We need a high-speed 120 mm server fan for our 3U and taller machines. They sit in fan walls and push air through dense heat sinks, and ordinary case fans stall there. Each one should move 330 m³/h in free air and still give 50 litres a second against 250 Pa. We expect to build 100,000 a year.

It has to drop into the standard 120 x 120 x 38 mm bay, with four holes for M4 or self-tapping fan screws on a 105 mm square, usable from either face. Nothing may stand out past the two faces, because our finger guards lie flat on them. It plugs into the usual four-pin 12 V fan header (2.54 mm pitch; ground, 12 V, tachometer, PWM), up to 200 mm from the fan's edge. Keep it under 30 W in free air and never above 4 A. The host must be able to slow it to 1,000 rpm at night. As it sweeps through the speeds, the fan mustn't hit a resonance at its turning frequency. A full wall is heavy to lift out, so 370 g each at most, lead included.

They run day and night for five years in dusty but dry air of 0 to 60 °C, with no servicing. A jammed rotor mustn't burn the motor out, and moulded plastics must be UL 94 V-0. A technician should be able to swap one with just a screwdriver, with the machine off.

The designer's answer:

**What the air demands**

The working point needs 0.05 m³/s x 250 Pa = 12.5 W of air power. If the blades turn half of their shaft power into pressure, the motor must give 25 W. At 7,200 rpm (754 rad/s) that is 33 mN·m. Top speed is set at 8,000 rpm, or 133 turns a second. Heights below run from the outlet face.

**1. One rotor, with the motor in its hub**

Two counter-rotating rotors would give more pressure. But this motor takes 25 mm of depth, from the board at 5.2 mm to the rotor cup's front at 30.5 mm, and two need 50 mm in a 38 mm frame. One rotor can do the work: at 7,200 rpm and 45 mm radius the blades move at 34 m/s, so 250 Pa needs about 6 m/s of swirl without losses and 12 m/s at half efficiency.

The struts stand at the outlet. At the inlet, the blades would cut through their wakes.

**2. Blades that fill the ring and still leave a mould**

- The bore is 116 mm at the inlet and narrows by draft to 115.6 mm. The impeller is 113.4 mm across, so the tip gap is 1.1 to 1.3 mm.
- The hub is 57 mm across at its rear. It leaves a ring of π(58² - 28.5²) = 8,000 mm², so 330 m³/h passes at 11.4 m/s.
- Five blades each wrap about 69 degrees over most of their span. They cover nearly the whole circle without overlapping, so the mould opens straight along the axis.
- Eight struts face five blades, so only one blade lines up with a strut at a time. The struts curve against the outer part of the trailing edges, and each blade crosses them gradually.

**3. A single-phase motor**

Three phases would run smoother, but need six power switches instead of four, on a one-sided board with 1,550 mm² of area. A fan always starts the same way against a light load, so one phase will do. The price is torque ripple and a dead point. The air gap therefore tapers from 0.9 to 0.5 mm across each tooth, which parks the rotor off the dead point.

- The stack is 24 sheets of 0.5 mm electrical steel. Each of its four teeth carries 28 turns of 0.65 mm wire.
- With an estimated 80 µWb a pole, the back voltage at 8,000 rpm is 4 x 267 Hz x 112 turns x 80 µWb = 9.6 V. That leaves room under 12 V to drive current.
- The steel cup closes the magnetic path. Half a pole's flux through 1.21 x 18 mm of wall gives 1.8 T, close to mild steel's limit. A 0.8 mm wall would saturate.

**4. A metal rotor core that carries a plastic impeller**

Moulding the shaft straight into the impeller saves pieces, but then warm plastic centres the magnet in a 0.5 mm gap. Instead, shaft, brass bush, steel cup and magnet are fitted metal to metal or magnet to metal. The shaft is 0.03 mm tight in the bush. The impeller presses over the cup on ten crush ribs, is bonded, and is held by five staked studs.

Seven small vanes in the hub's nose drive air through five 8 mm vents in the cup, over coils and board.

**5. Two ball bearings under constant preload**

A sleeve bearing is simpler, but five years of running in warm air would depend on its oil film. Two shielded 4 x 9 x 4 mm ball bearings sit in one brass tube.

The air pulls the rotor toward the inlet: 363 Pa, the estimated shut-off pressure, over a 113.4 mm disc is 3.7 N. The spring pushes the same way with 2 N/mm x 2.7 mm = 5.4 N, so there is no end play at low speed either. Circlip and shim pass both forces to the rear bearing. The shim also keeps the clip's wide lugs off the bearing's standing outer ring. A push on the hub ends after 0.4 mm, when the bush meets the tube; the hub is still clear of the motor seat, which lies 1.2 mm behind it.

**6. A frame stiff enough for 133 Hz**

Die-cast aluminium is stiffer, but the frame holds over 50 cm³ of material. At 2.7 against 1.53 g/cm³ that adds at least 58 g and breaks the 370 g limit. Glass-filled PBT, V-0 grade, is used, and depth supplies the stiffness: the struts grow from 5.8 mm at the seat to 9.2 mm at the duct, four times as stiff in bending there for the same width.

The corner walls tie the flanges together, and three ribs stiffen the duct between them. The walls lie along and across one diagonal, so two slides can form all the side hollows.

**7. Getting the lead out**

Four 1.3 mm wires lie two by two in a 2.7 mm channel in one strut. Three tabs, on alternate sides, take up 0.9 mm of the channel's 3.2 mm depth, so the 2.6 mm deep lead is bent past them and held. It leaves through a notch in the flange. The plug, 10.7 x 5.9 mm, passes the seat's 11.5 x 6.5 mm window, so the lead can be soldered before the motor goes in.

**Making the pieces, at 100,000 a year**

- Frame: injection moulded round the bearing tube. Bore and struts are drafted; the gate is cut off in a well under the label.
- Impeller: injection moulded, with one valve gate for each blade.
- Insulators: injection moulded PBT-GF30, the rear one round its two pins. Walls are 0.8 mm or more.
- Bearing tube and hub bush: turned brass. Both bearing seats are cut in one chucking, so that they line up.
- Shaft: 420 stainless, turned, hardened and ground.
- Rotor cup: drawn from DC01 steel, pierced after drawing, then zinc plated.
- Laminations and shim: punched. The lamination die also presses the sheets into a stack.
- Terminal pins: headed, tinned bronze wire.
- Board: FR4, with parts on one side.
- Spring: coiled. Label: cut from PET film.
- Bought: bearings, circlip, ferrite magnet ring, winding wire, potting resin, lead and plug.

**Assembly**

1. Mould the frame round the tube.
2. Stake the bush in the cup and press in the shaft. Press, bond and stake the impeller; press and bond in the magnet; magnetise and balance.
3. Put the stack between its insulators, wind it, and solder the wire ends to the pins.
4. Solder on the board, then the lead.
5. Pass the plug through the window. Bond stator and board in place over their key, lay the lead in its channel, and pot the window.
6. Bond in the bearings, put the spring on the shaft, and push the rotor home.
7. Fit shim and circlip from behind, then the label.
8. Run in, and check current, speed, signal and vibration.

**Check against the brief**

- Bay and holes: met; 120 x 120 x 38 mm, 4.4 mm holes on a 105 mm square, through both flanges, so either face mounts.
- Nothing past the faces: met. The hub's nose lies 1.5 mm inside the inlet face, the label 0.3 mm inside the outlet face.
- 330 m³/h free: to be tested; estimate 370.
- 50 l/s at 250 Pa: to be tested; estimate 310 Pa at 56 l/s if the motor held 8,000 rpm, which scales to 250 Pa at 50 l/s at 7,200 rpm, without margin. The blade section needs a flow bench, and a new camber if it falls short. Whether the motor gives its 25 W there from 38 W (3.2 A) is still to be worked out.
- 30 W in free air: rated 26.4 W, to be tested.
- 4 A: the controller is to limit the mean current to 3.2 A; to be tested once its program is written. The peaks at start and at each reversal must first be worked out against 4 A.
- 1,000 rpm: intended minimum 800 rpm, to be tested.
- No resonance at turning frequency: to be tested. The lowest estimate is 175 Hz hot, against 133 Hz.
- Mass: met, 328 g against 370 g; the 42 g left covers board parts, solder, glue and balancing putty, which aren't modelled.
- Header and reach: met, with a keyed four-way plug on a 300 mm lead. About 60 mm of it lies in the frame, so 240 mm reaches past the edge, against 200 mm.
- Five years, 0 to 60 °C: to be tested. Grease life, board temperature and dust decide it, and need working out before release: the bearings are shielded, but cooling air crosses a board with no coating in the model.
- Jammed rotor: to be tested. The drive is to switch off and retry, and separate comparators are to cut the bridge on current and coil temperature; the model's board is still bare, without them or a sensor.
- V-0: grades so rated are chosen for frame, impeller, insulators and plug, but their listings must be shown to reach down to the thinnest walls, 0.8 mm in the insulators and 0.7 mm in the plug; the binder of the plastic-bonded magnet is still to be confirmed.
- Swap: met; unplug, undo four screws, lift out.

Trade-offs accepted: nothing seals against water, the plug isn't for live swapping, and the bonded motor can't be repaired.

design.py (build123d, millimetres) builds the pieces and their assembly, and ends with product, the parts list, where each made piece names the folder of its shop programs. Its other words: bodies: what moves as one, the first standing still; joins: how the copies of a body hold; joints: a tree, each at 0 in the pose drawn; flexible: thin and springy; cables: drawn only; order: each copy with the way it comes from, and how far; show: about six seconds of the product at work; set: formed after fitting; in_place: wound, tied or threaded where it sits; yearly: how many are made in a year; spec: the ratings, loads, sizes and flows of such a product; tools: tool points with their payload.

FILE: design.py
"""120 x 120 x 38 mm PWM server fan: 12 V, rated 2.2 A and 3.2 A at most, 800 to 8000 rpm.

Pieces are built about the fan's axis: z = 0 is the outlet face, z = DEPTH the inlet face.
Seen from the inlet the rotor turns anticlockwise.
"""
from functools import cache
from math import cos, degrees, hypot, pi, radians, sin, sqrt, tan

from build123d import *


# Frame
SIZE, DEPTH, FLANGE = 120, 38, 5
HOLE_PITCH, HOLE_D = 105, 4.4  # standard 120 fan face, for M4
HALF, CORNER_R = SIZE / 2, (SIZE - HOLE_PITCH) / 2
HOLE_R = HOLE_PITCH / 2**0.5
DRAFT, SIDE_DRAFT = 0.6, 1
BORE_R, DUCT_R, MOUTH_R = 58, 59.5, 62
THROAT_Z, INLET_Z, INLET_BULGE = 12.5, 33.5, 1
DUCT = [(0, 0), (63.7, 0), (DUCT_R, THROAT_Z), (DUCT_R, 32), (68.5, DEPTH), (0, DEPTH)]  # outside, between the flanges
RIM, RING_R, POCKET_DEPTH, POCKET_TIP = 1.8, 63.5, 3, 0.9
EAR_R, WEB, WEB_SPREAD = 4.3, 1.2, 5.9  # boss and V ribs at each hole
RIBS, RIB, RIB_PITCH = 3, 1.4, 7
SLIDE_ANGLE = 45  # the corner walls lie along and across this diagonal
WALL_IN, WALL_OUT, WALL_CROSS, WALL_LEAN = 5.8, 6.9, 68.2, 0.25
BOLT_ROOM = 4.7
ARROW, ARROW_H = [(-0.5, -0.9), (0, -0.9), (0, -1.6), (0.5, 0), (0, 1.6), (0, 0.9), (-0.5, 0.9)], 0.4
ARROWS = [(26, 22.6, 0, 5.4), (27, 15.5, -90, 4.5)]  # angle, z, turn, length: rotation and flow
NOTCH_X, NOTCH_Y, NOTCH_W, NOTCH_SLIT = -55.3, -34.2, 5, 1.5
STRUTS, STRUT_W = 8, 3.6  # most struts
STRUT_PATH = [(23, 232), (43, 224), (RING_R + 2, 211)]  # radius, angle
SEAT_H, STRUT_H = 5.8, 9.2
STRUT_TOP = [(0, SEAT_H), (29, SEAT_H), (44, 6.8), (57, STRUT_H)]  # radius, z
CHANNEL_W, CHANNEL_H, CHANNEL_WALL, CORED_R = 2.7, 3.2, 1.5, 54  # the strut that carries the lead, cored at its deep end
TABS, TAB_L, TAB_W, TAB_T = (0.25, 0.45, 0.65), 3, 1.6, 0.9  # pinch the lead in its channel
SEAT_R, SEAT_FLOOR, SEAT_WALL, SEAT_RIBS, SEAT_RIB = 27, 3.2, 2, 8, 2.2  # the board lies on the ribs
BOSS_R, KEY_W, KEY_R, KEY_Z, KEY_PLAY = 8.5, 2, 10.2, 7.8, 0.2  # round the tube; the key sets the angle of board and stator
RECESS_D, RECESS, GATE_R, WELL_D, WELL = 50.6, 0.4, 14, 7, 1.2  # label and gate lie below the mounting face
LEAD_R, LEAD_ANGLE, LEAD_PITCH, LEAD_WINDOW = 20, 225, 2.5, (6.5, 11.5)  # solder points, and a window that passes the plug

# Impeller. Rows: radius, angle and z of the leading edge, angle and z of the trailing edge, camber, thickness
BLADES, VANES = 5, 7
BLADE = [(23, 52, 24.5, -17.5, 8.5, 0.7, 3.1), (29, 44.5, 27.5, -24.5, 8.5, 0.7, 2.9), (35, 41.3, 30, -27.7, 8.7, 0.7, 2.7),
         (42, 41.3, 32, -27.9, 9.2, 0.7, 2.4), (49, 44.5, 33.6, -24.8, 10, 0.7, 2.1), (54, 48.3, 34.7, -20.3, 11.2, 0.7, 1.9),
         (56.7, 50.5, 35.3, -14.5, 13.2, 0.7, 1.8)]
VANE = [(9.3, 8, 34.6, -36, 31.5, 0.3, 1.4), (13.5, 3, 35, -43.5, 31.5, 0.3, 1.4), (17.7, 9, 35.4, -38.5, 31.5, 0.3, 1.4)]
CHORD, EDGE = (0, 0.04, 0.12, 0.25, 0.4, 0.55, 0.7, 0.85, 1), 1  # stations along a blade; its edges' land
REFLEX = 0.6
HUB_Z0, HUB_Z1, HUB_R0, ROOT_FILLET = 7, 36.5, 28.5, 1
SHOULDER_R, SHOULDER_Z, SHOULDER_BULGE, NOSE_R = 26.5, 28.5, 1.7, 19
WHEEL_R, WHEEL_WALL, WHEEL_LIP, CAP_R, CAP_WALL, CAP_EDGE = 17, 3, 0.4, 10, 1.5, 0.8
GLUE_GAP, SEAT_Z, CORE_Z = 0.06, 27.5, 33  # the cup's seat, and the coring of the shoulder
CRUSH_RIBS, CRUSH_W, CRUSH_L, CRUSH = 10, 1.5, 2.8, 0.045  # the cup is pressed in between these and bonded
STUDS, STUD_R, STUD_D, STUD_PROUD, STUD_HEAD_D = 5, 18.6, 2, 3, 3.6

# Rotor: shaft, bush, cup and magnet make one stiff unit, which carries the impeller
# It is balanced with putty at the cup's rim and in the cooling wheel; the putty is left out
CUP_D, CUP_T, CUP_BEND, CUP_Z0, CUP_Z1 = 49, 1.21, 2.8, 9, 30.5
VENT_D, VENT_R, STUD_HOLE = 8, 13, 2.15
MAGNET_OD, MAGNET_ID, MAGNET_H, MAGNET_CHAMFER = 46.62, 41, 18, 0.5  # pressed home against the cup's bend, and bonded
SHAFT_D, SHAFT_Z0, SHAFT_Z1, SHAFT_CHAMFER = 3.99, 1.1, 33.5, 0.3  # slides in both bearings, tight in the bush
BUSH_D, BUSH_BORE, SPIGOT_D, SPIGOT_PLAY, LIP_D, LIP_H = 11, 3.96, 8, 0.04, 9.4, 0.8  # staking swells the spigot in the cup and raises the lip
POCKET_D, POCKET_Z, END_STOP = 5.8, 28, 0.4  # the bush holds the spring; a push ends with its rim on the tube
CLIP_GROOVE_D, GROOVE_W, CLIP_T, CLIP_B, CLIP_LUG, CLIP_GAP, CLIP_HOLE = 3.8, 0.5, 0.4, 0.9, 2.2, 0.8, 1  # DIN 471, put on over the shaft's end
SHIM_T, SHIM_BORE = 0.46, 4.1
SPRING_D, SPRING_WIRE, SPRING_FREE = 5.2, 0.5, 6.7

# Bearings (684) and their tube
BEARING_BORE, BEARING_D, BEARING_W, INNER_RING_D, OUTER_RING_BORE = 4, 9, 4, 5.6, 5.9
BEARING_Z = (2.8, 20)
TUBE_D, TUBE_BORE, TUBE_Z0, TUBE_Z1, TUBE_CHAMFER = 12, 7.8, 2.7, 24.5, 0.3
COLLAR_D, COLLAR_Z, COLLAR_H, SEAT_D = 14, 9, 2.5, BEARING_D + 0.02  # the outer rings are bonded with retaining compound
CLIP_Z = BEARING_Z[0] - SHIM_T - CLIP_T

# Stator: one phase, four poles
POLES, SHEETS, SHEET_T, STACK_Z = 4, 24, 0.5, 12
STACK_H = SHEETS * SHEET_T
STATOR_R, GAP_TAPER, STATOR_BORE, YOKE_R, TOOTH_W = 20, 0.4, 12.05, 9.2, 6
SHOE_X, SHOE_FLAT, SHOE_ANGLE, SHOE_TIP = 16.5, 14.4, 41, 1.5
LOCK_R, LOCK_D, LOCK_H, LOCK_TIGHT = 17.7, 1.5, 0.25, 0.02  # half-sheared pegs, which the die presses into the next sheet
MARK_Y, MARK = 5.2, 1.2  # a notch behind one side of each shoe: the stack enters the rear insulator one way up only
LINER, LINER_PLAY, LINER_DRAFT, SLEEVE_H, CHEEK_W, CHEEK_H = 0.9, 0.1, 0.5, STACK_H / 2 - 0.4, 14, 3.6
LINER_R, LINER_W, CHEEK_X = YOKE_R + LINER_PLAY + LINER, TOOTH_W + 2 * (LINER_PLAY + LINER), SHOE_X - LINER_PLAY - LINER
COIL_WIRE, COIL_BUILD = 0.65, 2.7  # 28 turns in four layers
PIN_D, PIN_L, PIN_R, PIN_Z, PIN_HEAD_D, PIN_HEAD_H = 1.1, 7, 12.5, 4.2, 1.6, 0.5
POST_D, POST_H, WRAP_ROOM = 3.2, 3.3, 8  # the skirt is open beside each pin, for the winder's nozzle
BOARD_D, BOARD_BORE, BOARD_T, BOARD_Z, BOARD_ANGLE = 48, 18, 1, 5.2, LEAD_ANGLE - 90
HALL_R, HALL_LEAD = 21, 10  # the Hall latch lies under the magnet's inner edge, so many degrees ahead of a slot
PIN_HOLE, LEAD_HOLE = 1.3, 1
PIN_PADS = [(PIN_R, 0), (-PIN_R, 0)]
LEAD_PADS = [((1.5 - k) * LEAD_PITCH, LEAD_R) for k in range(4)]  # ground, 12 V, tachometer, PWM

# Label, lead and four-way 2510 fan plug
LABEL_D, LABEL_T = 50, 0.1
WIRE_D, LOOP_R, LOOP_Y = 1.3, 17, 100
PLUG_W, PLUG_L, PLUG_H, PLUG_PITCH, PLUG_AT = 10.7, 12.7, 4.8, 2.54, (10, 135, 0)
CONTACT_X = [(1.5 - k) * PLUG_PITCH for k in range(4)]  # pins 1 to 4 of the standard fan header (Molex 47053), whose tongue is centred on pin 2

LOW = (Align.CENTER, Align.CENTER, Align.MIN)
STAND = Plane((DEPTH / 2, 0, HALF), x_dir=(0, -1, 0), z_dir=(-1, 0, 0)).location
DIAGONAL = Plane.XY.rotated((0, 0, SLIDE_ANGLE))


def polar(r, angle, z=0):
    return Vector(r * cos(radians(angle)), r * sin(radians(angle)), z)


def in_plan(vector):
    return hypot(vector.X, vector.Y)


def lean(height, angle=DRAFT):
    return height * tan(radians(angle))


def bore_r(z):
    return BORE_R - lean(INLET_Z - z)


def turned(*points):
    """A solid of revolution through (radius, z) points."""
    with BuildPart() as body:
        with BuildSketch(Plane.XZ):
            Polygon(*points, align=None)
        revolve()
    return body.part


def side_slots(width, middles):
    """Slots across the +x and +y sides, which open outward by the draft."""
    with BuildPart() as slots:
        for side in (Plane.XZ, Plane.YZ):
            with BuildSketch(side):
                with Locations(*[(HALF, z) for z in middles]):
                    Polygon(*[(x, way * (width / 2 + lean(x, SIDE_DRAFT))) for x, way in ((-30, 1), (-30, -1), (25, -1), (25, 1))], align=None)
            extrude(amount=HALF + 25, both=True)
    return slots.part


@cache
def side_room():
    """The hollows between the flanges that open toward one corner; the other half is the same, turned."""
    gap, far = DEPTH - 2 * FLANGE, SIZE
    cross_in, cross_out = WALL_CROSS, WALL_CROSS + WALL_OUT - WALL_IN
    with BuildPart() as ends:  # the ribs stop short of the bolts
        with BuildSketch(DIAGONAL):
            with Locations((HOLE_R, 0)):
                Circle(BOLT_ROOM)
                Polygon((0, -BOLT_ROOM), (15, -BOLT_ROOM - WALL_LEAN), (15, BOLT_ROOM + WALL_LEAN), (0, BOLT_ROOM), align=None)
            Polygon((-BOLT_ROOM, cross_out + 1.3), (20, cross_out + 0.9), (20, far), (-BOLT_ROOM, far), align=None)
            with BuildSketch(mode=Mode.PRIVATE) as outside:
                Rectangle(2 * far, 2 * far)
                Rectangle(SIZE, SIZE, rotation=-SLIDE_ANGLE, mode=Mode.SUBTRACT)
            add(outside.sketch)
        extrude(amount=DEPTH)
        add(side_slots(gap, [DEPTH / 2]), mode=Mode.INTERSECT)
    with BuildPart() as room:
        add(side_slots(RIB_PITCH - RIB, [DEPTH / 2 + RIB_PITCH * (k - RIBS / 2) for k in range(1, RIBS)]))
        outer = (gap - RIB - RIB_PITCH * (RIBS - 1)) / 2
        add(side_slots(outer, [FLANGE + outer / 2, DEPTH - FLANGE - outer / 2]))
        add(ends.part)
        with BuildSketch(DIAGONAL):  # bounded by a zigzag wall at each of the side corners
            Polygon((-WALL_IN, 0), (-WALL_IN, -cross_in), (WALL_OUT, -cross_in - WALL_LEAN), (WALL_OUT, -far), (far, -far), (far, far),
                    (-WALL_IN, far), (-WALL_IN, cross_out + WALL_LEAN), (WALL_OUT, cross_out), (WALL_OUT, 0), align=None)
            with BuildSketch(mode=Mode.PRIVATE) as wall:  # a straight wall on each side of the bolt
                Polygon((50, WALL_IN - WALL_LEAN), (80, WALL_IN + 0.05), (80, WALL_OUT - 0.05), (50, WALL_OUT + WALL_LEAN), align=None)
                mirror(about=Plane.XZ)
                Rectangle(SIZE, SIZE, rotation=-SLIDE_ANGLE, mode=Mode.INTERSECT)
            add(wall.sketch, mode=Mode.SUBTRACT)
        extrude(amount=DEPTH, mode=Mode.INTERSECT)
        add(turned(*DUCT), mode=Mode.SUBTRACT)
        with BuildSketch(Plane.XZ.rotated((0, 0, SLIDE_ANGLE - 89))):  # past its crest the duct runs on straight
            Polygon(*DUCT, align=None)
        extrude(amount=WALL_OUT + 1, mode=Mode.SUBTRACT)
    return room.part


def strut_path():
    return Edge.make_three_point_arc(*[polar(*p) for p in STRUT_PATH])


def strut(width, height=THROAT_Z, draft=DRAFT):
    path = strut_path()
    with BuildPart() as body:
        with BuildSketch(Plane(path @ 0, x_dir=Vector(0, 0, 1).cross(path % 0), z_dir=path % 0)):
            top = width / 2 + lean(height, draft)
            Polygon((-width / 2, 0), (width / 2, 0), (top, height), (-top, height), align=None)
        revolve(axis=Axis(path.arc_center, path.normal()), revolution_arc=degrees(path.length / path.radius))
    return body.part


@cache
def strut_blanks():
    """Struts and motor seat, drafted up to the throat."""
    with BuildPart() as blanks:
        Cone(SEAT_R, SEAT_R + lean(THROAT_Z), THROAT_Z, align=LOW)
        with PolarLocations(0, STRUTS - 1, 360 / STRUTS, 360 - 360 / STRUTS):
            add(strut(STRUT_W))
        add(strut(CHANNEL_W + 2 * CHANNEL_WALL))
        Box(SIZE - 1, SIZE - 1, 2 * DEPTH, mode=Mode.INTERSECT)
    return blanks.part


def tab_plan():
    with BuildSketch() as tabs:
        for along, side in zip(TABS, (1, -1, 1)):
            with Locations(Location(strut_path() @ along, strut_path().tangent_angle_at(along))):
                with Locations((0, side * (CHANNEL_W - TAB_W + 0.1) / 2)):
                    Rectangle(TAB_L, TAB_W + 0.1)
    return tabs.sketch


def window_plan():
    with BuildSketch() as window:
        with PolarLocations(LEAD_R, 1, LEAD_ANGLE):
            RectangleRounded(*LEAD_WINDOW, 1)
    return window.sketch


def lead_way():
    """The channel in its strut, and the window under the board's solder points."""
    with BuildPart() as way:
        add(strut(CHANNEL_W, STRUT_H, -DRAFT))
        add(turned((0, 0), (SIZE, 0), (SIZE, CHANNEL_H), (DUCT_R, CHANNEL_H), (BORE_R, STRUT_H - SEAT_WALL), (CORED_R + 1, STRUT_H - SEAT_WALL),
                   (CORED_R, CHANNEL_H), (0, CHANNEL_H)), mode=Mode.INTERSECT)
        extrude(window_plan(), amount=SEAT_FLOOR + 0.5)
    return way.part


def seat_back():
    """The seat's hollows on the outlet side: the label's recess, the gate's well and the way to the clip."""
    with BuildPart() as back:
        Cylinder(RECESS_D / 2, RECESS, align=LOW)
        with PolarLocations(GATE_R, 1, SLIDE_ANGLE):
            Cylinder(WELL_D / 2, WELL, align=LOW)
        Cone(TUBE_D / 2 + 0.2, TUBE_D / 2, TUBE_Z0, align=LOW)
    return back.part


def key_plan(angle, play=0):
    with BuildSketch() as key:
        with PolarLocations(BOSS_R, 1, angle):
            RectangleRounded(2 * (KEY_R - BOSS_R) + play, KEY_W + play, 0.6)
    return key.sketch


def rib_notch():
    with BuildPart() as notch:
        with BuildSketch(Plane.XY.offset(FLANGE + 1)):
            with Locations((NOTCH_X, NOTCH_Y)):
                Polygon((0, 0), (0, NOTCH_W / 2), (-6, NOTCH_W / 2), (-6, -6), align=None)
        extrude(amount=DEPTH - 2 * FLANGE - 2)
    return notch.part


@cache
def make_frame():
    with BuildPart() as duct:
        with BuildSketch(Plane.XZ):
            with BuildLine():
                Polyline((BORE_R, INLET_Z), (bore_r(THROAT_Z), THROAT_Z), (MOUTH_R, 0), (0, 0), (0, DEPTH), (MOUTH_R, DEPTH))
                SagittaArc((BORE_R, INLET_Z), (MOUTH_R, DEPTH), INLET_BULGE)
            make_face()
        revolve()
        with BuildSketch(Plane.XY.offset(THROAT_Z)):  # both mouths are flattened at the sides
            Rectangle(2 * BORE_R, 2 * BORE_R)
        extrude(amount=DEPTH, both=True, taper=-DRAFT, mode=Mode.INTERSECT)
    with BuildSketch() as pockets:
        RectangleRounded(SIZE - 2 * RIM, SIZE - 2 * RIM, CORNER_R - RIM)
        Circle(RING_R, mode=Mode.SUBTRACT)
        fillet(pockets.vertices().group_by(SortBy.DISTANCE)[0], POCKET_TIP)
        with PolarLocations(0, 4, 45):
            for way in (1, -1):
                Polygon((RING_R - 1, way * WEB_SPREAD), (RING_R - 1, way * (WEB_SPREAD - WEB)),
                        (HOLE_R, way * (EAR_R - WEB)), (HOLE_R + 0.5, way * (EAR_R - 0.05)), align=None, mode=Mode.SUBTRACT)
        with GridLocations(HOLE_PITCH, HOLE_PITCH, 2, 2):
            Circle(EAR_R, mode=Mode.SUBTRACT)
    with BuildPart() as frame:
        with BuildSketch():
            RectangleRounded(SIZE, SIZE, CORNER_R)
            with GridLocations(HOLE_PITCH, HOLE_PITCH, 2, 2):
                Circle(HOLE_D / 2, mode=Mode.SUBTRACT)
        extrude(amount=DEPTH)
        add(duct.part, mode=Mode.SUBTRACT)
        add(strut_blanks())
        add(turned(*STRUT_TOP, (bore_r(STRUT_H), STRUT_H), (bore_r(THROAT_Z), THROAT_Z), (0, THROAT_Z)), mode=Mode.SUBTRACT)
        add([side_room(), side_room().mirror(Plane.XZ).mirror(Plane.YZ)], mode=Mode.SUBTRACT)
        cores = extrude(pockets.sketch, amount=POCKET_DEPTH, taper=DRAFT, mode=Mode.PRIVATE)
        add([cores, cores.mirror(Plane.XY.offset(DEPTH / 2))], mode=Mode.SUBTRACT)
        # motor seat
        add(turned((0, SEAT_FLOOR), (SEAT_R - SEAT_WALL - 0.1, SEAT_FLOOR), (SEAT_R - SEAT_WALL, SEAT_H), (0, SEAT_H)), mode=Mode.SUBTRACT)
        add(turned((0, SEAT_FLOOR), (BOSS_R + 0.1, SEAT_FLOOR), (BOSS_R, COLLAR_Z), (0, COLLAR_Z)))
        with BuildSketch(Plane.XY.offset(SEAT_FLOOR)):
            with PolarLocations(SEAT_R / 2 + 2, SEAT_RIBS, 180 / SEAT_RIBS):
                Rectangle(SEAT_R - 6, SEAT_RIB)
        extrude(amount=BOARD_Z - SEAT_FLOOR, taper=SIDE_DRAFT)
        with BuildSketch(Plane.XY.offset(SEAT_FLOOR)):
            add(key_plan(LEAD_ANGLE))
        extrude(amount=KEY_Z - SEAT_FLOOR, taper=DRAFT)
        add(seat_back(), mode=Mode.SUBTRACT)
        Cylinder(TUBE_D / 2, COLLAR_Z, align=LOW, mode=Mode.SUBTRACT)
        # the lead's channel, its tabs with a window over each, and the notch through flanges and ribs
        add(lead_way(), mode=Mode.SUBTRACT)
        extrude(tab_plan(), amount=STRUT_H, mode=Mode.SUBTRACT)
        extrude(tab_plan(), amount=TAB_T)
        with BuildSketch(Plane.XY, Plane.XY.offset(DEPTH - FLANGE - 0.5)):
            with Locations((RIM - HALF, NOTCH_Y)):
                Rectangle(8, NOTCH_W, align=(Align.MIN, Align.CENTER))
                Rectangle(3 * RIM, NOTCH_SLIT)
            Circle(RING_R, mode=Mode.SUBTRACT)
        extrude(amount=FLANGE + 0.5, mode=Mode.SUBTRACT)
        add(rib_notch(), mode=Mode.SUBTRACT)
        for angle, z, turn, length in ARROWS:
            with BuildSketch(Plane(polar(DUCT_R + ARROW_H, angle, z), x_dir=polar(1, angle + 90), z_dir=polar(1, angle))):
                Polygon(*[(x * length, y) for x, y in ARROW], align=None, rotation=turn)
            extrude(amount=2 * ARROW_H, dir=-polar(1, SLIDE_ANGLE))
    return frame.part


def aerofoil(row, side, stations=CHORD):
    """Points along a blade at one radius: its front (side 1), its back (-1) or its camber line (0)."""
    r, a0, z0, a1, z1, camber, thick = row
    return [polar(r, a0 + (a1 - a0) * s, z0 + (z1 - z0) * s + 9 * camber * s * (1 - s) * (1 - s / REFLEX)
                  + side * (EDGE + (thick - EDGE) * sin(pi * abs(s)**0.7)) / 2) for s in stations]


def between(*grids):
    """The solid between two surfaces through grids of points."""
    front, back = (Face.make_surface_from_array_of_points(grid, max_deg=5) for grid in grids)
    return Solid(Shell([front, back, *map(Face.make_surface_from_curves, front.edges(), back.edges())])).fix()


def blade(rows):
    return between([aerofoil(row, 1) for row in rows], [aerofoil(row, -1) for row in rows])


def behind(rows, count, *room):
    """That part of a ring-shaped room, given by (radius, z) points, which lies behind the camber lines of a set of blades."""
    top, bottom, floor, past = [], [], min(z for r, z in room) - 1, 9
    for row in rows:
        r, a0, z0, a1 = row[:4]
        first, last = -15 / r / (a0 - a1), 1 + past / (a0 - a1)
        top.append(aerofoil(row, 0, [first + (last - first) * s for s in CHORD]))
        bottom.append(aerofoil((r, a0 + (15 + 2.5 * (z0 - floor)) / r, floor - 5, a1 - past, floor - 5, 0, 0), 0))
    with BuildPart() as space:
        with PolarLocations(0, count):
            add(between(top, bottom) & turned(*room))
    return space.part


def behind_vanes():
    return behind(VANE, VANES, (CAP_R - 0.3, CUP_Z1 - 1), (WHEEL_R + 0.3, CUP_Z1 - 1), (WHEEL_R + 0.3, HUB_Z1), (CAP_R - 0.3, HUB_Z1))


def wheel_passage():
    """The ring that the cooling vanes stand in: it opens forward before each vane, and rearward behind it."""
    slope = lean(HUB_Z1 - CUP_Z1)
    with BuildPart() as passage:
        with BuildSketch(Plane.XZ):
            with BuildLine():
                wall = Polyline((CAP_R, HUB_Z1 - CAP_EDGE), (CAP_R + slope, CUP_Z1), (WHEEL_R - slope, CUP_Z1),
                                (WHEEL_R, HUB_Z1 - WHEEL_LIP), (WHEEL_R + WHEEL_LIP, HUB_Z1), (CAP_R - CAP_EDGE, HUB_Z1))
                SagittaArc(wall @ 1, wall @ 0, CAP_EDGE / 4)
            make_face()
        revolve()
        add(behind_vanes(), mode=Mode.SUBTRACT)
        add(behind(VANE, VANES, (CAP_R + 2 * slope, CUP_Z1 - 1), (WHEEL_R - 2 * slope, CUP_Z1 - 1), (WHEEL_R - 3 * slope, HUB_Z1), (CAP_R + 3 * slope, HUB_Z1)))
    return passage.part

def crush_ribs():
    """A long lead-in, then a short land without draft just below the cup's bend."""
    r, top = CUP_D / 2 - CRUSH, CUP_Z1 - CUP_BEND - CUP_T
    with BuildPart() as ribs:
        with BuildSketch(Plane.XY.offset(CUP_Z0)):
            with PolarLocations(CUP_D / 2, CRUSH_RIBS):
                Rectangle(1, CRUSH_W)
        extrude(amount=SHOULDER_Z - CUP_Z0, taper=-DRAFT)
        add(turned((0, CUP_Z0), (r + lean(top - CRUSH_L - CUP_Z0), CUP_Z0), (r, top - CRUSH_L), (r, top), (r - 0.1, SHOULDER_Z), (0, SHOULDER_Z)), mode=Mode.SUBTRACT)
    return ribs.part


@cache
def impeller_body():
    waist = SHOULDER_R - 0.2  # behind each blade the hub doesn't widen, so that it leaves the mould
    relief = behind(BLADE, BLADES, (waist - lean(SHOULDER_Z), 1), (HUB_R0 + 1, 1), (HUB_R0 + 1, HUB_Z1), (waist + 0.1, HUB_Z1))
    with BuildPart() as impeller:
        with BuildSketch(Plane.XZ) as hub:
            with BuildLine():
                Polyline((NOSE_R, HUB_Z1), (0, HUB_Z1), (0, HUB_Z0), (HUB_R0, HUB_Z0), (SHOULDER_R, SHOULDER_Z))
                SagittaArc((NOSE_R, HUB_Z1), (SHOULDER_R, SHOULDER_Z), SHOULDER_BULGE)
            make_face()
        revolve()
        add(relief, mode=Mode.SUBTRACT)
        with PolarLocations(0, BLADES):
            add(blade(BLADE))
        roots = impeller.edges().filter_by(GeomType.BSPLINE).filter_by(lambda e: in_plan(e @ 0.5) < HUB_R0)
        fillet(roots.filter_by(lambda e: in_plan(e @ 1 - e @ 0) > 8), ROOT_FILLET)
        with BuildSketch(Plane.XZ):  # the cup's seat, the cored shoulder, the cored cap
            seat_r, ring_r, roof = CUP_D / 2 + GLUE_GAP, WHEEL_R + WHEEL_WALL, HUB_Z1 - CAP_WALL
            with BuildLine():
                Polyline((ring_r + 0.2, CORE_Z), (ring_r, CUP_Z1), (CAP_R - CAP_WALL, CUP_Z1), (CAP_R - CAP_WALL - 0.2, roof),
                         (0, roof), (0, 0), (seat_r + lean(SEAT_Z), 0), (seat_r, SEAT_Z))
                SagittaArc((ring_r + 0.2, CORE_Z), (seat_r, SEAT_Z), 0.8)
            make_face()
        revolve(mode=Mode.SUBTRACT)
        add(crush_ribs())
        add(wheel_passage(), mode=Mode.SUBTRACT)
        with PolarLocations(0, VANES):
            add(blade(VANE))
    return impeller.part


def make_impeller(staked=True):
    with BuildPart() as impeller:
        add(impeller_body())
        with BuildSketch(Plane.XY.offset(CUP_Z1)):
            with PolarLocations(STUD_R, STUDS):
                Circle(STUD_D / 2)
        extrude(amount=-CUP_T)
        head = STUD_HEAD_D if staked else STUD_D
        with BuildSketch(Plane.XY.offset(CUP_Z1 - CUP_T)):
            with PolarLocations(STUD_R, STUDS):
                Circle(head / 2)
        extrude(amount=-STUD_PROUD * (STUD_D / head) ** 2)
    return impeller.part


def make_rotor_cup():
    with BuildPart() as cup:
        Cylinder(CUP_D / 2, CUP_Z1 - CUP_Z0, align=LOW)
        fillet(cup.edges().sort_by(Axis.Z)[-1], CUP_BEND + CUP_T)
        offset(amount=-CUP_T, openings=cup.faces().sort_by(Axis.Z)[0])
        Hole(SPIGOT_D / 2)
        with PolarLocations(STUD_R, STUDS):
            Hole(STUD_HOLE / 2)
        with PolarLocations(VENT_R, STUDS, 180 / STUDS):
            Hole(VENT_D / 2)
    return cup.part


def ring(outside, bore, height):
    with BuildPart() as body:
        with BuildSketch():
            Circle(outside / 2)
            Circle(bore / 2, mode=Mode.SUBTRACT)
        extrude(amount=height)
    return body.part


def make_magnet_ring():
    with BuildPart() as magnet:
        add(ring(MAGNET_OD, MAGNET_ID, MAGNET_H))
        chamfer(magnet.edges().group_by(Axis.Z)[-1].sort_by(SortBy.LENGTH)[-1], MAGNET_CHAMFER)
    return magnet.part


def make_hub_bush(staked=True):
    """Its shoulder lies under the cup's floor; the lip is staked down from the spigot's skin."""
    floor, lip, blank_d = CUP_Z1 - CUP_T, CUP_Z1 + LIP_H, SPIGOT_D - SPIGOT_PLAY
    neck_d = sqrt((blank_d**2 * (SHAFT_Z1 - floor) - SPIGOT_D**2 * CUP_T - LIP_D**2 * LIP_H) / (SHAFT_Z1 - lip))
    spigot = [(SPIGOT_D / 2, floor), (SPIGOT_D / 2, CUP_Z1), (LIP_D / 2, CUP_Z1), (LIP_D / 2, lip), (neck_d / 2, lip), (neck_d / 2, SHAFT_Z1)]
    return turned((BUSH_BORE / 2, SHAFT_Z1), (BUSH_BORE / 2, POCKET_Z), (POCKET_D / 2, POCKET_Z), (POCKET_D / 2, TUBE_Z1 + END_STOP),
                  (BUSH_D / 2, TUBE_Z1 + END_STOP), (BUSH_D / 2, floor), *(spigot if staked else [(blank_d / 2, floor), (blank_d / 2, SHAFT_Z1)]))


def make_shaft():
    with BuildPart() as shaft:
        with Locations((0, 0, SHAFT_Z0)):
            Cylinder(SHAFT_D / 2, SHAFT_Z1 - SHAFT_Z0, align=LOW)
        chamfer(shaft.edges().filter_by(GeomType.CIRCLE), SHAFT_CHAMFER)
        with Locations((0, 0, CLIP_Z)):
            add(ring(SHAFT_D, CLIP_GROOVE_D, GROOVE_W), mode=Mode.SUBTRACT)
    return shaft.part


def make_preload_spring():
    return ring(SPRING_D, SPRING_D - 2 * SPRING_WIRE, POCKET_Z - BEARING_Z[1] - BEARING_W)


def make_shim():
    return ring(INNER_RING_D, SHIM_BORE, SHIM_T)


def make_clip():
    r, lugs = CLIP_GROOVE_D / 2, CLIP_GAP + 3.4 * CLIP_HOLE
    with BuildPart() as clip:
        with BuildSketch():
            with Locations((0, 0.2 * CLIP_B)):
                Circle(r + 0.8 * CLIP_B)
            with Locations((0, -0.6 * r)):
                Rectangle(lugs, r + CLIP_LUG, align=(Align.CENTER, Align.MAX))
            Circle(r + CLIP_LUG, mode=Mode.INTERSECT)
            Circle(r, mode=Mode.SUBTRACT)
            Rectangle(CLIP_GAP, 2 * (r + CLIP_LUG), align=(Align.CENTER, Align.MAX), mode=Mode.SUBTRACT)
            with PolarLocations(r + CLIP_LUG - CLIP_HOLE, 2, 246, 48, endpoint=True):
                Circle(CLIP_HOLE / 2, mode=Mode.SUBTRACT)
        extrude(amount=CLIP_T)
    return clip.part


def make_inner_ring():
    return ring(INNER_RING_D, BEARING_BORE, BEARING_W)


def make_outer_ring():
    return ring(BEARING_D, OUTER_RING_BORE, BEARING_W)


def make_bearing_tube():
    r, seat, c = TUBE_D / 2, SEAT_D / 2, TUBE_CHAMFER
    rear, front, collar = BEARING_Z[0] + BEARING_W, BEARING_Z[1], COLLAR_Z + COLLAR_H
    return turned((seat + c, TUBE_Z0), (r, TUBE_Z0), (r, COLLAR_Z), (COLLAR_D / 2, COLLAR_Z), (COLLAR_D / 2, collar), (r, collar),
                  (r, TUBE_Z1 - c), (r - c, TUBE_Z1), (seat + c, TUBE_Z1), (seat, TUBE_Z1 - c), (seat, front), (TUBE_BORE / 2, front),
                  (TUBE_BORE / 2, rear), (seat, rear), (seat, TUBE_Z0 + c))


def make_lamination():
    with BuildSketch() as tooth:  # the gap tapers over each shoe, so the rotor parks off the dead point
        with BuildLine():
            tips = polar(STATOR_R - GAP_TAPER, -SHOE_ANGLE), polar(STATOR_R, SHOE_ANGLE)
            ThreePointArc(tips[0], (STATOR_R - GAP_TAPER / 2, 0), tips[1])
            for tip, way in zip(tips, (-1, 1)):
                Polyline(tip, polar(STATOR_R - GAP_TAPER - SHOE_TIP, way * SHOE_ANGLE), (SHOE_X, way * SHOE_FLAT / 2), (SHOE_X, 0))
        make_face()
        with Locations((SHOE_X, MARK_Y)):
            Rectangle(MARK, MARK, rotation=45, mode=Mode.SUBTRACT)
        fillet(tooth.vertices().filter_by(lambda v: abs(v.Y) > 1), 0.4)
        Rectangle(SHOE_X, TOOTH_W, align=(Align.MIN, Align.CENTER))
    with BuildPart() as sheet:
        with BuildSketch() as plan:
            Circle(YOKE_R)
            with PolarLocations(0, POLES):
                add(tooth.sketch)
            fillet(plan.vertices().filter_by(lambda v: abs(min(abs(v.X), abs(v.Y)) - TOOTH_W / 2) < 0.01), SHEET_T / 2)
            Circle(STATOR_BORE / 2, mode=Mode.SUBTRACT)
        extrude(amount=SHEET_T)
        with PolarLocations(LOCK_R, POLES):
            Cylinder((LOCK_D + LOCK_TIGHT) / 2, SHEET_T + LOCK_H, align=LOW)
            Cylinder(LOCK_D / 2, LOCK_H, align=LOW, mode=Mode.SUBTRACT)
    return sheet.part


def collar_wall(height):
    """An insulator's inner cheek."""
    slope = lean(height, LINER_DRAFT)
    return turned((LINER_R - LINER, 0), (LINER_R, 0), (LINER_R - slope, height), (LINER_R - LINER + slope, height))


def make_front_insulator():
    """z = 0 lies on the stack; the sleeves line the slots, the cheeks hold the coils."""
    with BuildSketch() as cheeks:
        with PolarLocations(CHEEK_X + LINER / 2, POLES):
            Rectangle(LINER, CHEEK_W)
    with BuildSketch() as cover:
        add(cheeks.sketch)
        Circle(LINER_R)
        with PolarLocations(0, POLES // 2, angular_range=180):
            Rectangle(2 * CHEEK_X, LINER_W)
    with BuildSketch() as iron:
        Circle(YOKE_R + LINER_PLAY)
        with PolarLocations(0, POLES // 2, angular_range=180):
            Rectangle(2 * STATOR_R, TOOTH_W + 2 * LINER_PLAY)
    with BuildPart() as insulator:
        extrude(-cover.face(), amount=SLEEVE_H, taper=LINER_DRAFT)
        extrude(-iron.face(), amount=SLEEVE_H, taper=-LINER_DRAFT, mode=Mode.SUBTRACT)
        extrude(cover.sketch, amount=LINER)
        extrude(cheeks.sketch, amount=CHEEK_H, taper=LINER_DRAFT)
        add(collar_wall(CHEEK_H))
        Hole(COLLAR_D / 2 + 0.2)
    return insulator.part


def make_rear_insulator():
    """The same, upturned, with a keyed skirt that presses the board on the seat's ribs, two posts for the pins, and ribs for the stack's notches."""
    height = STACK_Z - BOARD_Z - BOARD_T
    with BuildPart() as insulator:
        add(make_front_insulator())
        add(collar_wall(height))
        with BuildSketch(Plane.XY.offset(CHEEK_H)):
            Rectangle(2 * STATOR_R, WRAP_ROOM, rotation=-BOARD_ANGLE)
            add(key_plan(-LEAD_ANGLE, KEY_PLAY))
        extrude(amount=height - CHEEK_H, mode=Mode.SUBTRACT)
        with BuildSketch():
            with PolarLocations((LINER_R - LINER + PIN_R + POST_D / 2) / 2, 2, -BOARD_ANGLE):
                SlotOverall(PIN_R + POST_D / 2 - LINER_R + LINER, POST_D)
        extrude(amount=POST_H, taper=DRAFT)
        add(pins_in_posts(), mode=Mode.SUBTRACT)
        with BuildSketch():
            with PolarLocations(0, POLES), Locations((SHOE_X - 2 * LINER_PLAY, -MARK_Y)):
                Rectangle(MARK - LINER_PLAY, MARK - LINER_PLAY, rotation=45)
        extrude(amount=-SLEEVE_H, taper=LINER_DRAFT)
    return insulator.part


def make_coil():
    with BuildPart() as coil:
        with BuildSketch(Plane.YZ.offset(LINER_R)):
            RectangleRounded(LINER_W + 2 * COIL_BUILD, STACK_H + 2 * (LINER + COIL_BUILD), COIL_BUILD)
            Rectangle(LINER_W, STACK_H + 2 * LINER, mode=Mode.SUBTRACT)
        extrude(amount=CHEEK_X - LINER_R)
    return coil.part


def make_terminal_pin():
    with BuildPart() as pin:
        Cylinder(PIN_D / 2, PIN_L, align=LOW)
        chamfer(pin.edges().sort_by(Axis.Z)[0], 0.2)
        with Locations((0, 0, PIN_L - PIN_HEAD_H)):  # the head anchors it in its post
            Cylinder(PIN_HEAD_D / 2, PIN_HEAD_H, align=LOW)
    return pin.part


def pins_in_posts():
    return [Pos(polar(PIN_R, turn - BOARD_ANGLE, STACK_Z - PIN_Z)) * Rot(180, 0, 0) * make_terminal_pin() for turn in (0, 180)]


def make_driver_board():
    with BuildPart() as board:
        add(ring(BOARD_D, BOARD_BORE, BOARD_T))
        extrude(key_plan(LEAD_ANGLE - BOARD_ANGLE, 2 * KEY_PLAY), amount=BOARD_T, mode=Mode.SUBTRACT)
        with Locations(*PIN_PADS):
            Hole(PIN_HOLE / 2)
        with Locations(*LEAD_PADS):
            Hole(LEAD_HOLE / 2)
    return board.part


def make_lead_potting():
    """Resin in the seat's window: it anchors the four cores in the frame and covers their solder joints."""
    with BuildPart() as potting:
        with BuildSketch(Plane.XY.offset(RECESS + 0.2)):
            add(window_plan())
        extrude(amount=BOARD_Z - RECESS - 0.2)
    return potting.part


def make_label():
    with BuildPart() as label:
        Cylinder(LABEL_D / 2, LABEL_T, align=LOW)
    return label.part


def make_plug():
    """Four-way 2510 fan plug for 0.64 square pins at 2.54; the wires enter at y = 0."""
    with BuildPart() as plug:
        Box(PLUG_W, PLUG_L, PLUG_H, align=(Align.CENTER, Align.MIN, Align.MIN))
        with Locations((CONTACT_X[1], PLUG_L, PLUG_H)):  # key ribs, and the ledge that the header's tongue grips
            with GridLocations(3 * PLUG_PITCH - 0.4, 0, 2, 1):
                Box(0.7, 8, 1.1, align=(Align.CENTER, Align.MAX, Align.MIN))
            Box(3 * PLUG_PITCH - 0.4, 1.6, 0.6, align=(Align.CENTER, Align.MAX, Align.MIN))
        for y, depth, side in ((PLUG_L, 7, 1), (0, -2, 1.8)):
            with BuildSketch(Plane.XZ.offset(-y)):
                with Locations(*[(x, PLUG_H / 2) for x in CONTACT_X]):
                    Rectangle(side, side)
            extrude(amount=depth, mode=Mode.SUBTRACT)
    return plug.part


def at(z, angle=0):
    return STAND * Location((0, 0, z), angle)


if __name__ == "__main__":
    lamination, coil, pin, inner, outer = make_lamination(), make_coil(), make_terminal_pin(), make_inner_ring(), make_outer_ring()
    assembly = Compound(children=[
        at(0) * make_frame(),  # Frame-1
        at(0) * make_bearing_tube(),  # Bearing tube-1
        *[at(z) * outer for z in BEARING_Z],  # Bearing outer ring
        *[at(z) * inner for z in BEARING_Z],  # Bearing inner ring
        *[at(STACK_Z + k * SHEET_T) * lamination for k in range(SHEETS)],  # Lamination
        at(STACK_Z + STACK_H) * make_front_insulator(),  # Front insulator-1
        at(STACK_Z) * Rot(180, 0, 0) * make_rear_insulator(),  # Rear insulator-1
        *[at(STACK_Z + STACK_H / 2, k * 360 / POLES) * coil for k in range(POLES)],  # Coil
        *[at(PIN_Z, BOARD_ANGLE) * Pos(pad) * pin for pad in PIN_PADS],  # Terminal pin
        at(BOARD_Z, BOARD_ANGLE) * make_driver_board(),  # Driver board-1
        at(0) * make_impeller(),  # Impeller-1
        at(0) * make_shaft(),  # Shaft-1
        at(0) * make_hub_bush(),  # Hub bush-1
        at(CUP_Z0) * make_rotor_cup(),  # Rotor cup-1
        at(CUP_Z0) * make_magnet_ring(),  # Magnet ring-1
        at(BEARING_Z[1] + BEARING_W) * make_preload_spring(),  # Preload spring-1
        at(CLIP_Z + CLIP_T) * make_shim(),  # Shim-1
        at(CLIP_Z) * make_clip(),  # Clip-1
        at(0) * make_lead_potting(),  # Lead potting-1
        at(RECESS - LABEL_T) * make_label(),  # Label-1
        Pos(PLUG_AT) * make_plug(),  # Plug-1
    ])


def world(points):
    """Points with their directions, from the fan's own axes to the product's."""
    return [((STAND * Pos(point)).position, (STAND * Pos(way)).position - STAND.position) for point, way in points]


def cable(d, finish, points):
    return {"d": d, "finish": finish, "through": [["frame", list(point), list(way)] for point, way in points]}


def lead(k):
    """One core of the 300 mm lead: from its pad along the channel, out through the notch, round two loops and into the plug."""
    side, up = (k // 2 - 0.5) * WIRE_D, (k % 2 - 0.5) * WIRE_D
    path, level = strut_path(), (TAB_T + CHANNEL_H) / 2 + up * (CHANNEL_H - TAB_T) / (2 * WIRE_D)
    points = [(Vector(*LEAD_PADS[k], BOARD_Z).rotate(Axis.Z, BOARD_ANGLE), (0, 0, -1))]
    points += [(path @ s + Vector(0, 0, side).cross(path % s) + (0, 0, level), path % s) for s in (0.08, 0.35, 0.65, 0.93)]
    points += [((NOTCH_X - 1 - up, NOTCH_Y - side, FLANGE), (0, 0, 1)), ((-HALF - 1, NOTCH_Y - side, FLANGE + 3.2 - up), (-1, 0, 0))]
    points = world(points)
    points += [(polar(LOOP_R - side, 90 * q, WIRE_D * (5.4 - 0.55 * q) - up) + (0, LOOP_Y, 0), polar(1, 90 * q + 90)) for q in range(9)]
    points += [(Vector(PLUG_AT) + (CONTACT_X[k], 2, PLUG_H / 2), (0, 1, 0))]
    return cable(WIRE_D, "black plastic", points)


def winding():
    """One wire runs from a terminal pin through the four coils, wound in alternate senses, to the other pin.
    Each end is wrapped three times round its pin and soldered; the wraps are left out"""
    def flank(tooth, side, z):
        return Vector((LINER_R + CHEEK_X) / 2, side * (LINER_W / 2 + COIL_BUILD), z).rotate(Axis.Z, 90 * tooth), polar(1, 90 * (tooth + side))

    runs = [(flank(tooth, 1, STACK_Z + STACK_H), flank(tooth + 1, -1, STACK_Z + STACK_H)) for tooth in (1, 2, 3)]
    for tooth, side, angle in ((1, 1, BOARD_ANGLE), (0, -1, BOARD_ANGLE + 180)):
        runs.append((flank(tooth, side, STACK_Z - LINER), (polar(PIN_R + PIN_D / 2, angle, BOARD_Z + BOARD_T + 1.5), polar(1, angle))))
    return [cable(COIL_WIRE, "copper", world([start, (end, -way)])) for start, (end, way) in runs]


def copies(name, count):
    return [f"{name}-{k + 1}" for k in range(count)]


INLET, OUTLET = [-1, 0, 0], [1, 0, 0]
STACK, COILS, PINS = copies("Lamination", SHEETS), copies("Coil", POLES), copies("Terminal pin", 2)
product = {
    "name": "PWM server fan 120 x 38, 12 V 26.4 W, 8000 rpm, 220 CFM, 363 Pa",
    "yearly": 100000,
    "pieces": {
        "Frame": {"folder": "frame", "material": "PBT-GF30 V0", "finish": "black plastic"},
        "Impeller": {"folder": "impeller", "material": "PBT-GF30 V0", "finish": "black plastic", "set": True},
        "Bearing tube": {"folder": "bearing_tube", "material": "brass C360", "finish": "brass"},
        "Shaft": {"folder": "shaft", "material": "stainless steel 420", "finish": "stainless steel"},
        "Hub bush": {"folder": "hub_bush", "material": "brass C260", "finish": "brass", "set": True},
        "Rotor cup": {"folder": "rotor_cup", "material": "steel DC01", "finish": "black zinc steel"},
        "Lamination": {"folder": "lamination", "material": "electrical steel M400-50A", "finish": "steel"},
        "Front insulator": {"folder": "front_insulator", "material": "PBT-GF30 V0", "finish": "black plastic"},
        "Rear insulator": {"folder": "rear_insulator", "material": "PBT-GF30 V0", "finish": "black plastic"},
        "Terminal pin": {"folder": "terminal_pin", "material": "phosphor bronze", "finish": "tin"},
        "Driver board": {"folder": "driver_board", "material": "FR4", "finish": "green plastic"},
        "Preload spring": {"folder": "preload_spring", "material": "spring steel", "finish": "steel"},
        "Shim": {"folder": "shim", "material": "stainless spring steel 301", "finish": "stainless steel"},
        "Label": {"folder": "label", "material": "PET", "finish": "black plastic"},
        "Bearing outer ring": {"bought": "BEARING 684"},
        "Bearing inner ring": {"bought": "BEARING 684"},
        "Clip": {"bought": "shaft circlip DIN 471 4 x 0.4, groove 3.8 x 0.5", "material": "spring steel", "finish": "blackened spring steel", "grams": 0.043, "flexible": True},
        "Magnet ring": {"bought": "bonded ferrite magnet ring 46.6 x 41 x 18, 0.26 T, four poles", "material": "ferrite", "finish": "dark grey plastic", "grams": 25},
        "Coil": {"bought": "enamelled copper winding wire 0.65 mm, class F, 28 turns", "material": "copper", "finish": "copper", "grams": 4.3},
        "Plug": {"bought": "fan plug, four-way 2510, 2.54 mm pitch, 12 V 4 A, crimped on 300 mm of 22 AWG lead", "material": "PA6 V0", "finish": "black plastic", "grams": 6},
        "Lead potting": {"bought": "epoxy potting resin V0, 0.35 ml", "material": "epoxy resin", "finish": "black plastic", "grams": 0.5},
    },
    "bodies": {"frame": ["Frame-1"],
               "rotor": ["Impeller-1", "Shaft-1", "Hub bush-1", "Rotor cup-1", "Magnet ring-1", "Preload spring-1", "Shim-1", "Clip-1", *copies("Bearing inner ring", 2)]},
    "joins": [["Frame-1", "Bearing tube-1", "overmould"], ["Shaft-1", "Hub bush-1", "press"], ["Hub bush-1", "Rotor cup-1", "stake"],
              *[["Impeller-1", "Rotor cup-1", how] for how in ("press", "glue", "stake")],
              *[["Magnet ring-1", "Rotor cup-1", how] for how in ("press", "glue")], ["Clip-1", "Shaft-1", "snap"],
              *[[sheet, above, "press"] for sheet, above in zip(STACK, STACK[1:])],
              *[[piece, "Bearing tube-1", "glue"] for piece in (*copies("Bearing outer ring", 2), *STACK)],
              *[[coil, f"{end} insulator-1", "tie"] for coil in COILS for end in ("Front", "Rear")],
              *[["Rear insulator-1", pin, "overmould"] for pin in PINS], *[[pin, "Driver board-1", "solder"] for pin in PINS],
              *[[piece, "Frame-1", "glue"] for piece in ("Driver board-1", "Lead potting-1", "Label-1")], ["Lead potting-1", "Driver board-1", "glue"]],
    "joints": [{"name": "spin", "type": "hinge", "on": "frame", "moves": "rotor", "at": [0, 0, HALF], "axis": INLET}],
    "cables": [*[lead(k) for k in range(4)], *winding()],

    "order": [
        {"put": ["Bearing tube-1"]}, {"put": ["Frame-1"], "from": OUTLET, "travel": 45},
        {"group": "stator", "steps": [
            {"put": PINS}, {"put": ["Rear insulator-1"], "from": INLET, "travel": 15},
            {"group": "stack", "steps": [{"put": [name], "from": INLET, "travel": 2} for name in STACK]},  # locked together in the die
            *[{"put": [name], "from": INLET, "travel": 15} for name in ("@stack", "Front insulator-1")],
            {"put": COILS, "in_place": "wound"},
            {"put": ["Driver board-1"], "from": OUTLET, "travel": 15}]},
        {"put": ["@stator"], "from": INLET, "travel": 45},
        {"put": ["Lead potting-1"], "in_place": "poured"},
        {"put": ["Bearing outer ring-1", "Bearing inner ring-1"], "from": OUTLET, "travel": 15},
        {"put": ["Bearing outer ring-2", "Bearing inner ring-2"], "from": INLET, "travel": 25},
        {"group": "rotor", "steps": [
            {"put": ["Hub bush-1"]}, {"put": ["Rotor cup-1"], "from": INLET, "travel": 30}, {"put": ["Shaft-1"], "from": OUTLET, "travel": 35},
            {"put": ["Impeller-1"], "from": INLET, "travel": 35},
            *[{"put": [name], "from": OUTLET, "travel": 35} for name in ("Magnet ring-1", "Preload spring-1")]]},
        {"put": ["@rotor"], "from": INLET, "travel": 45},
        *[{"put": [name], "from": OUTLET, "travel": 10} for name in ("Shim-1", "Clip-1", "Label-1")],
        {"put": ["Plug-1"], "from": [0, 0, 1], "travel": 20}],
    "show": [{"move": {"spin": 360}, "seconds": 2}, {"move": {"spin": 2520}, "seconds": 4, "steady": True}],
    "spec": {"size": [DEPTH, None, SIZE], "grams": 328, "volts": 12, "watts": 26.4,  # in free air; 3.2 A at most against back pressure
             "mates": [["Frame-1", "fan 120"]],
             "swap": {"pull": [0, 0, 1], "grip": "Frame-1", "tools": True},  # screws and finger guard belong to the host
             "air": {"in": INLET, "watts": 1000, "rise": 15}},  # the host's heat
}
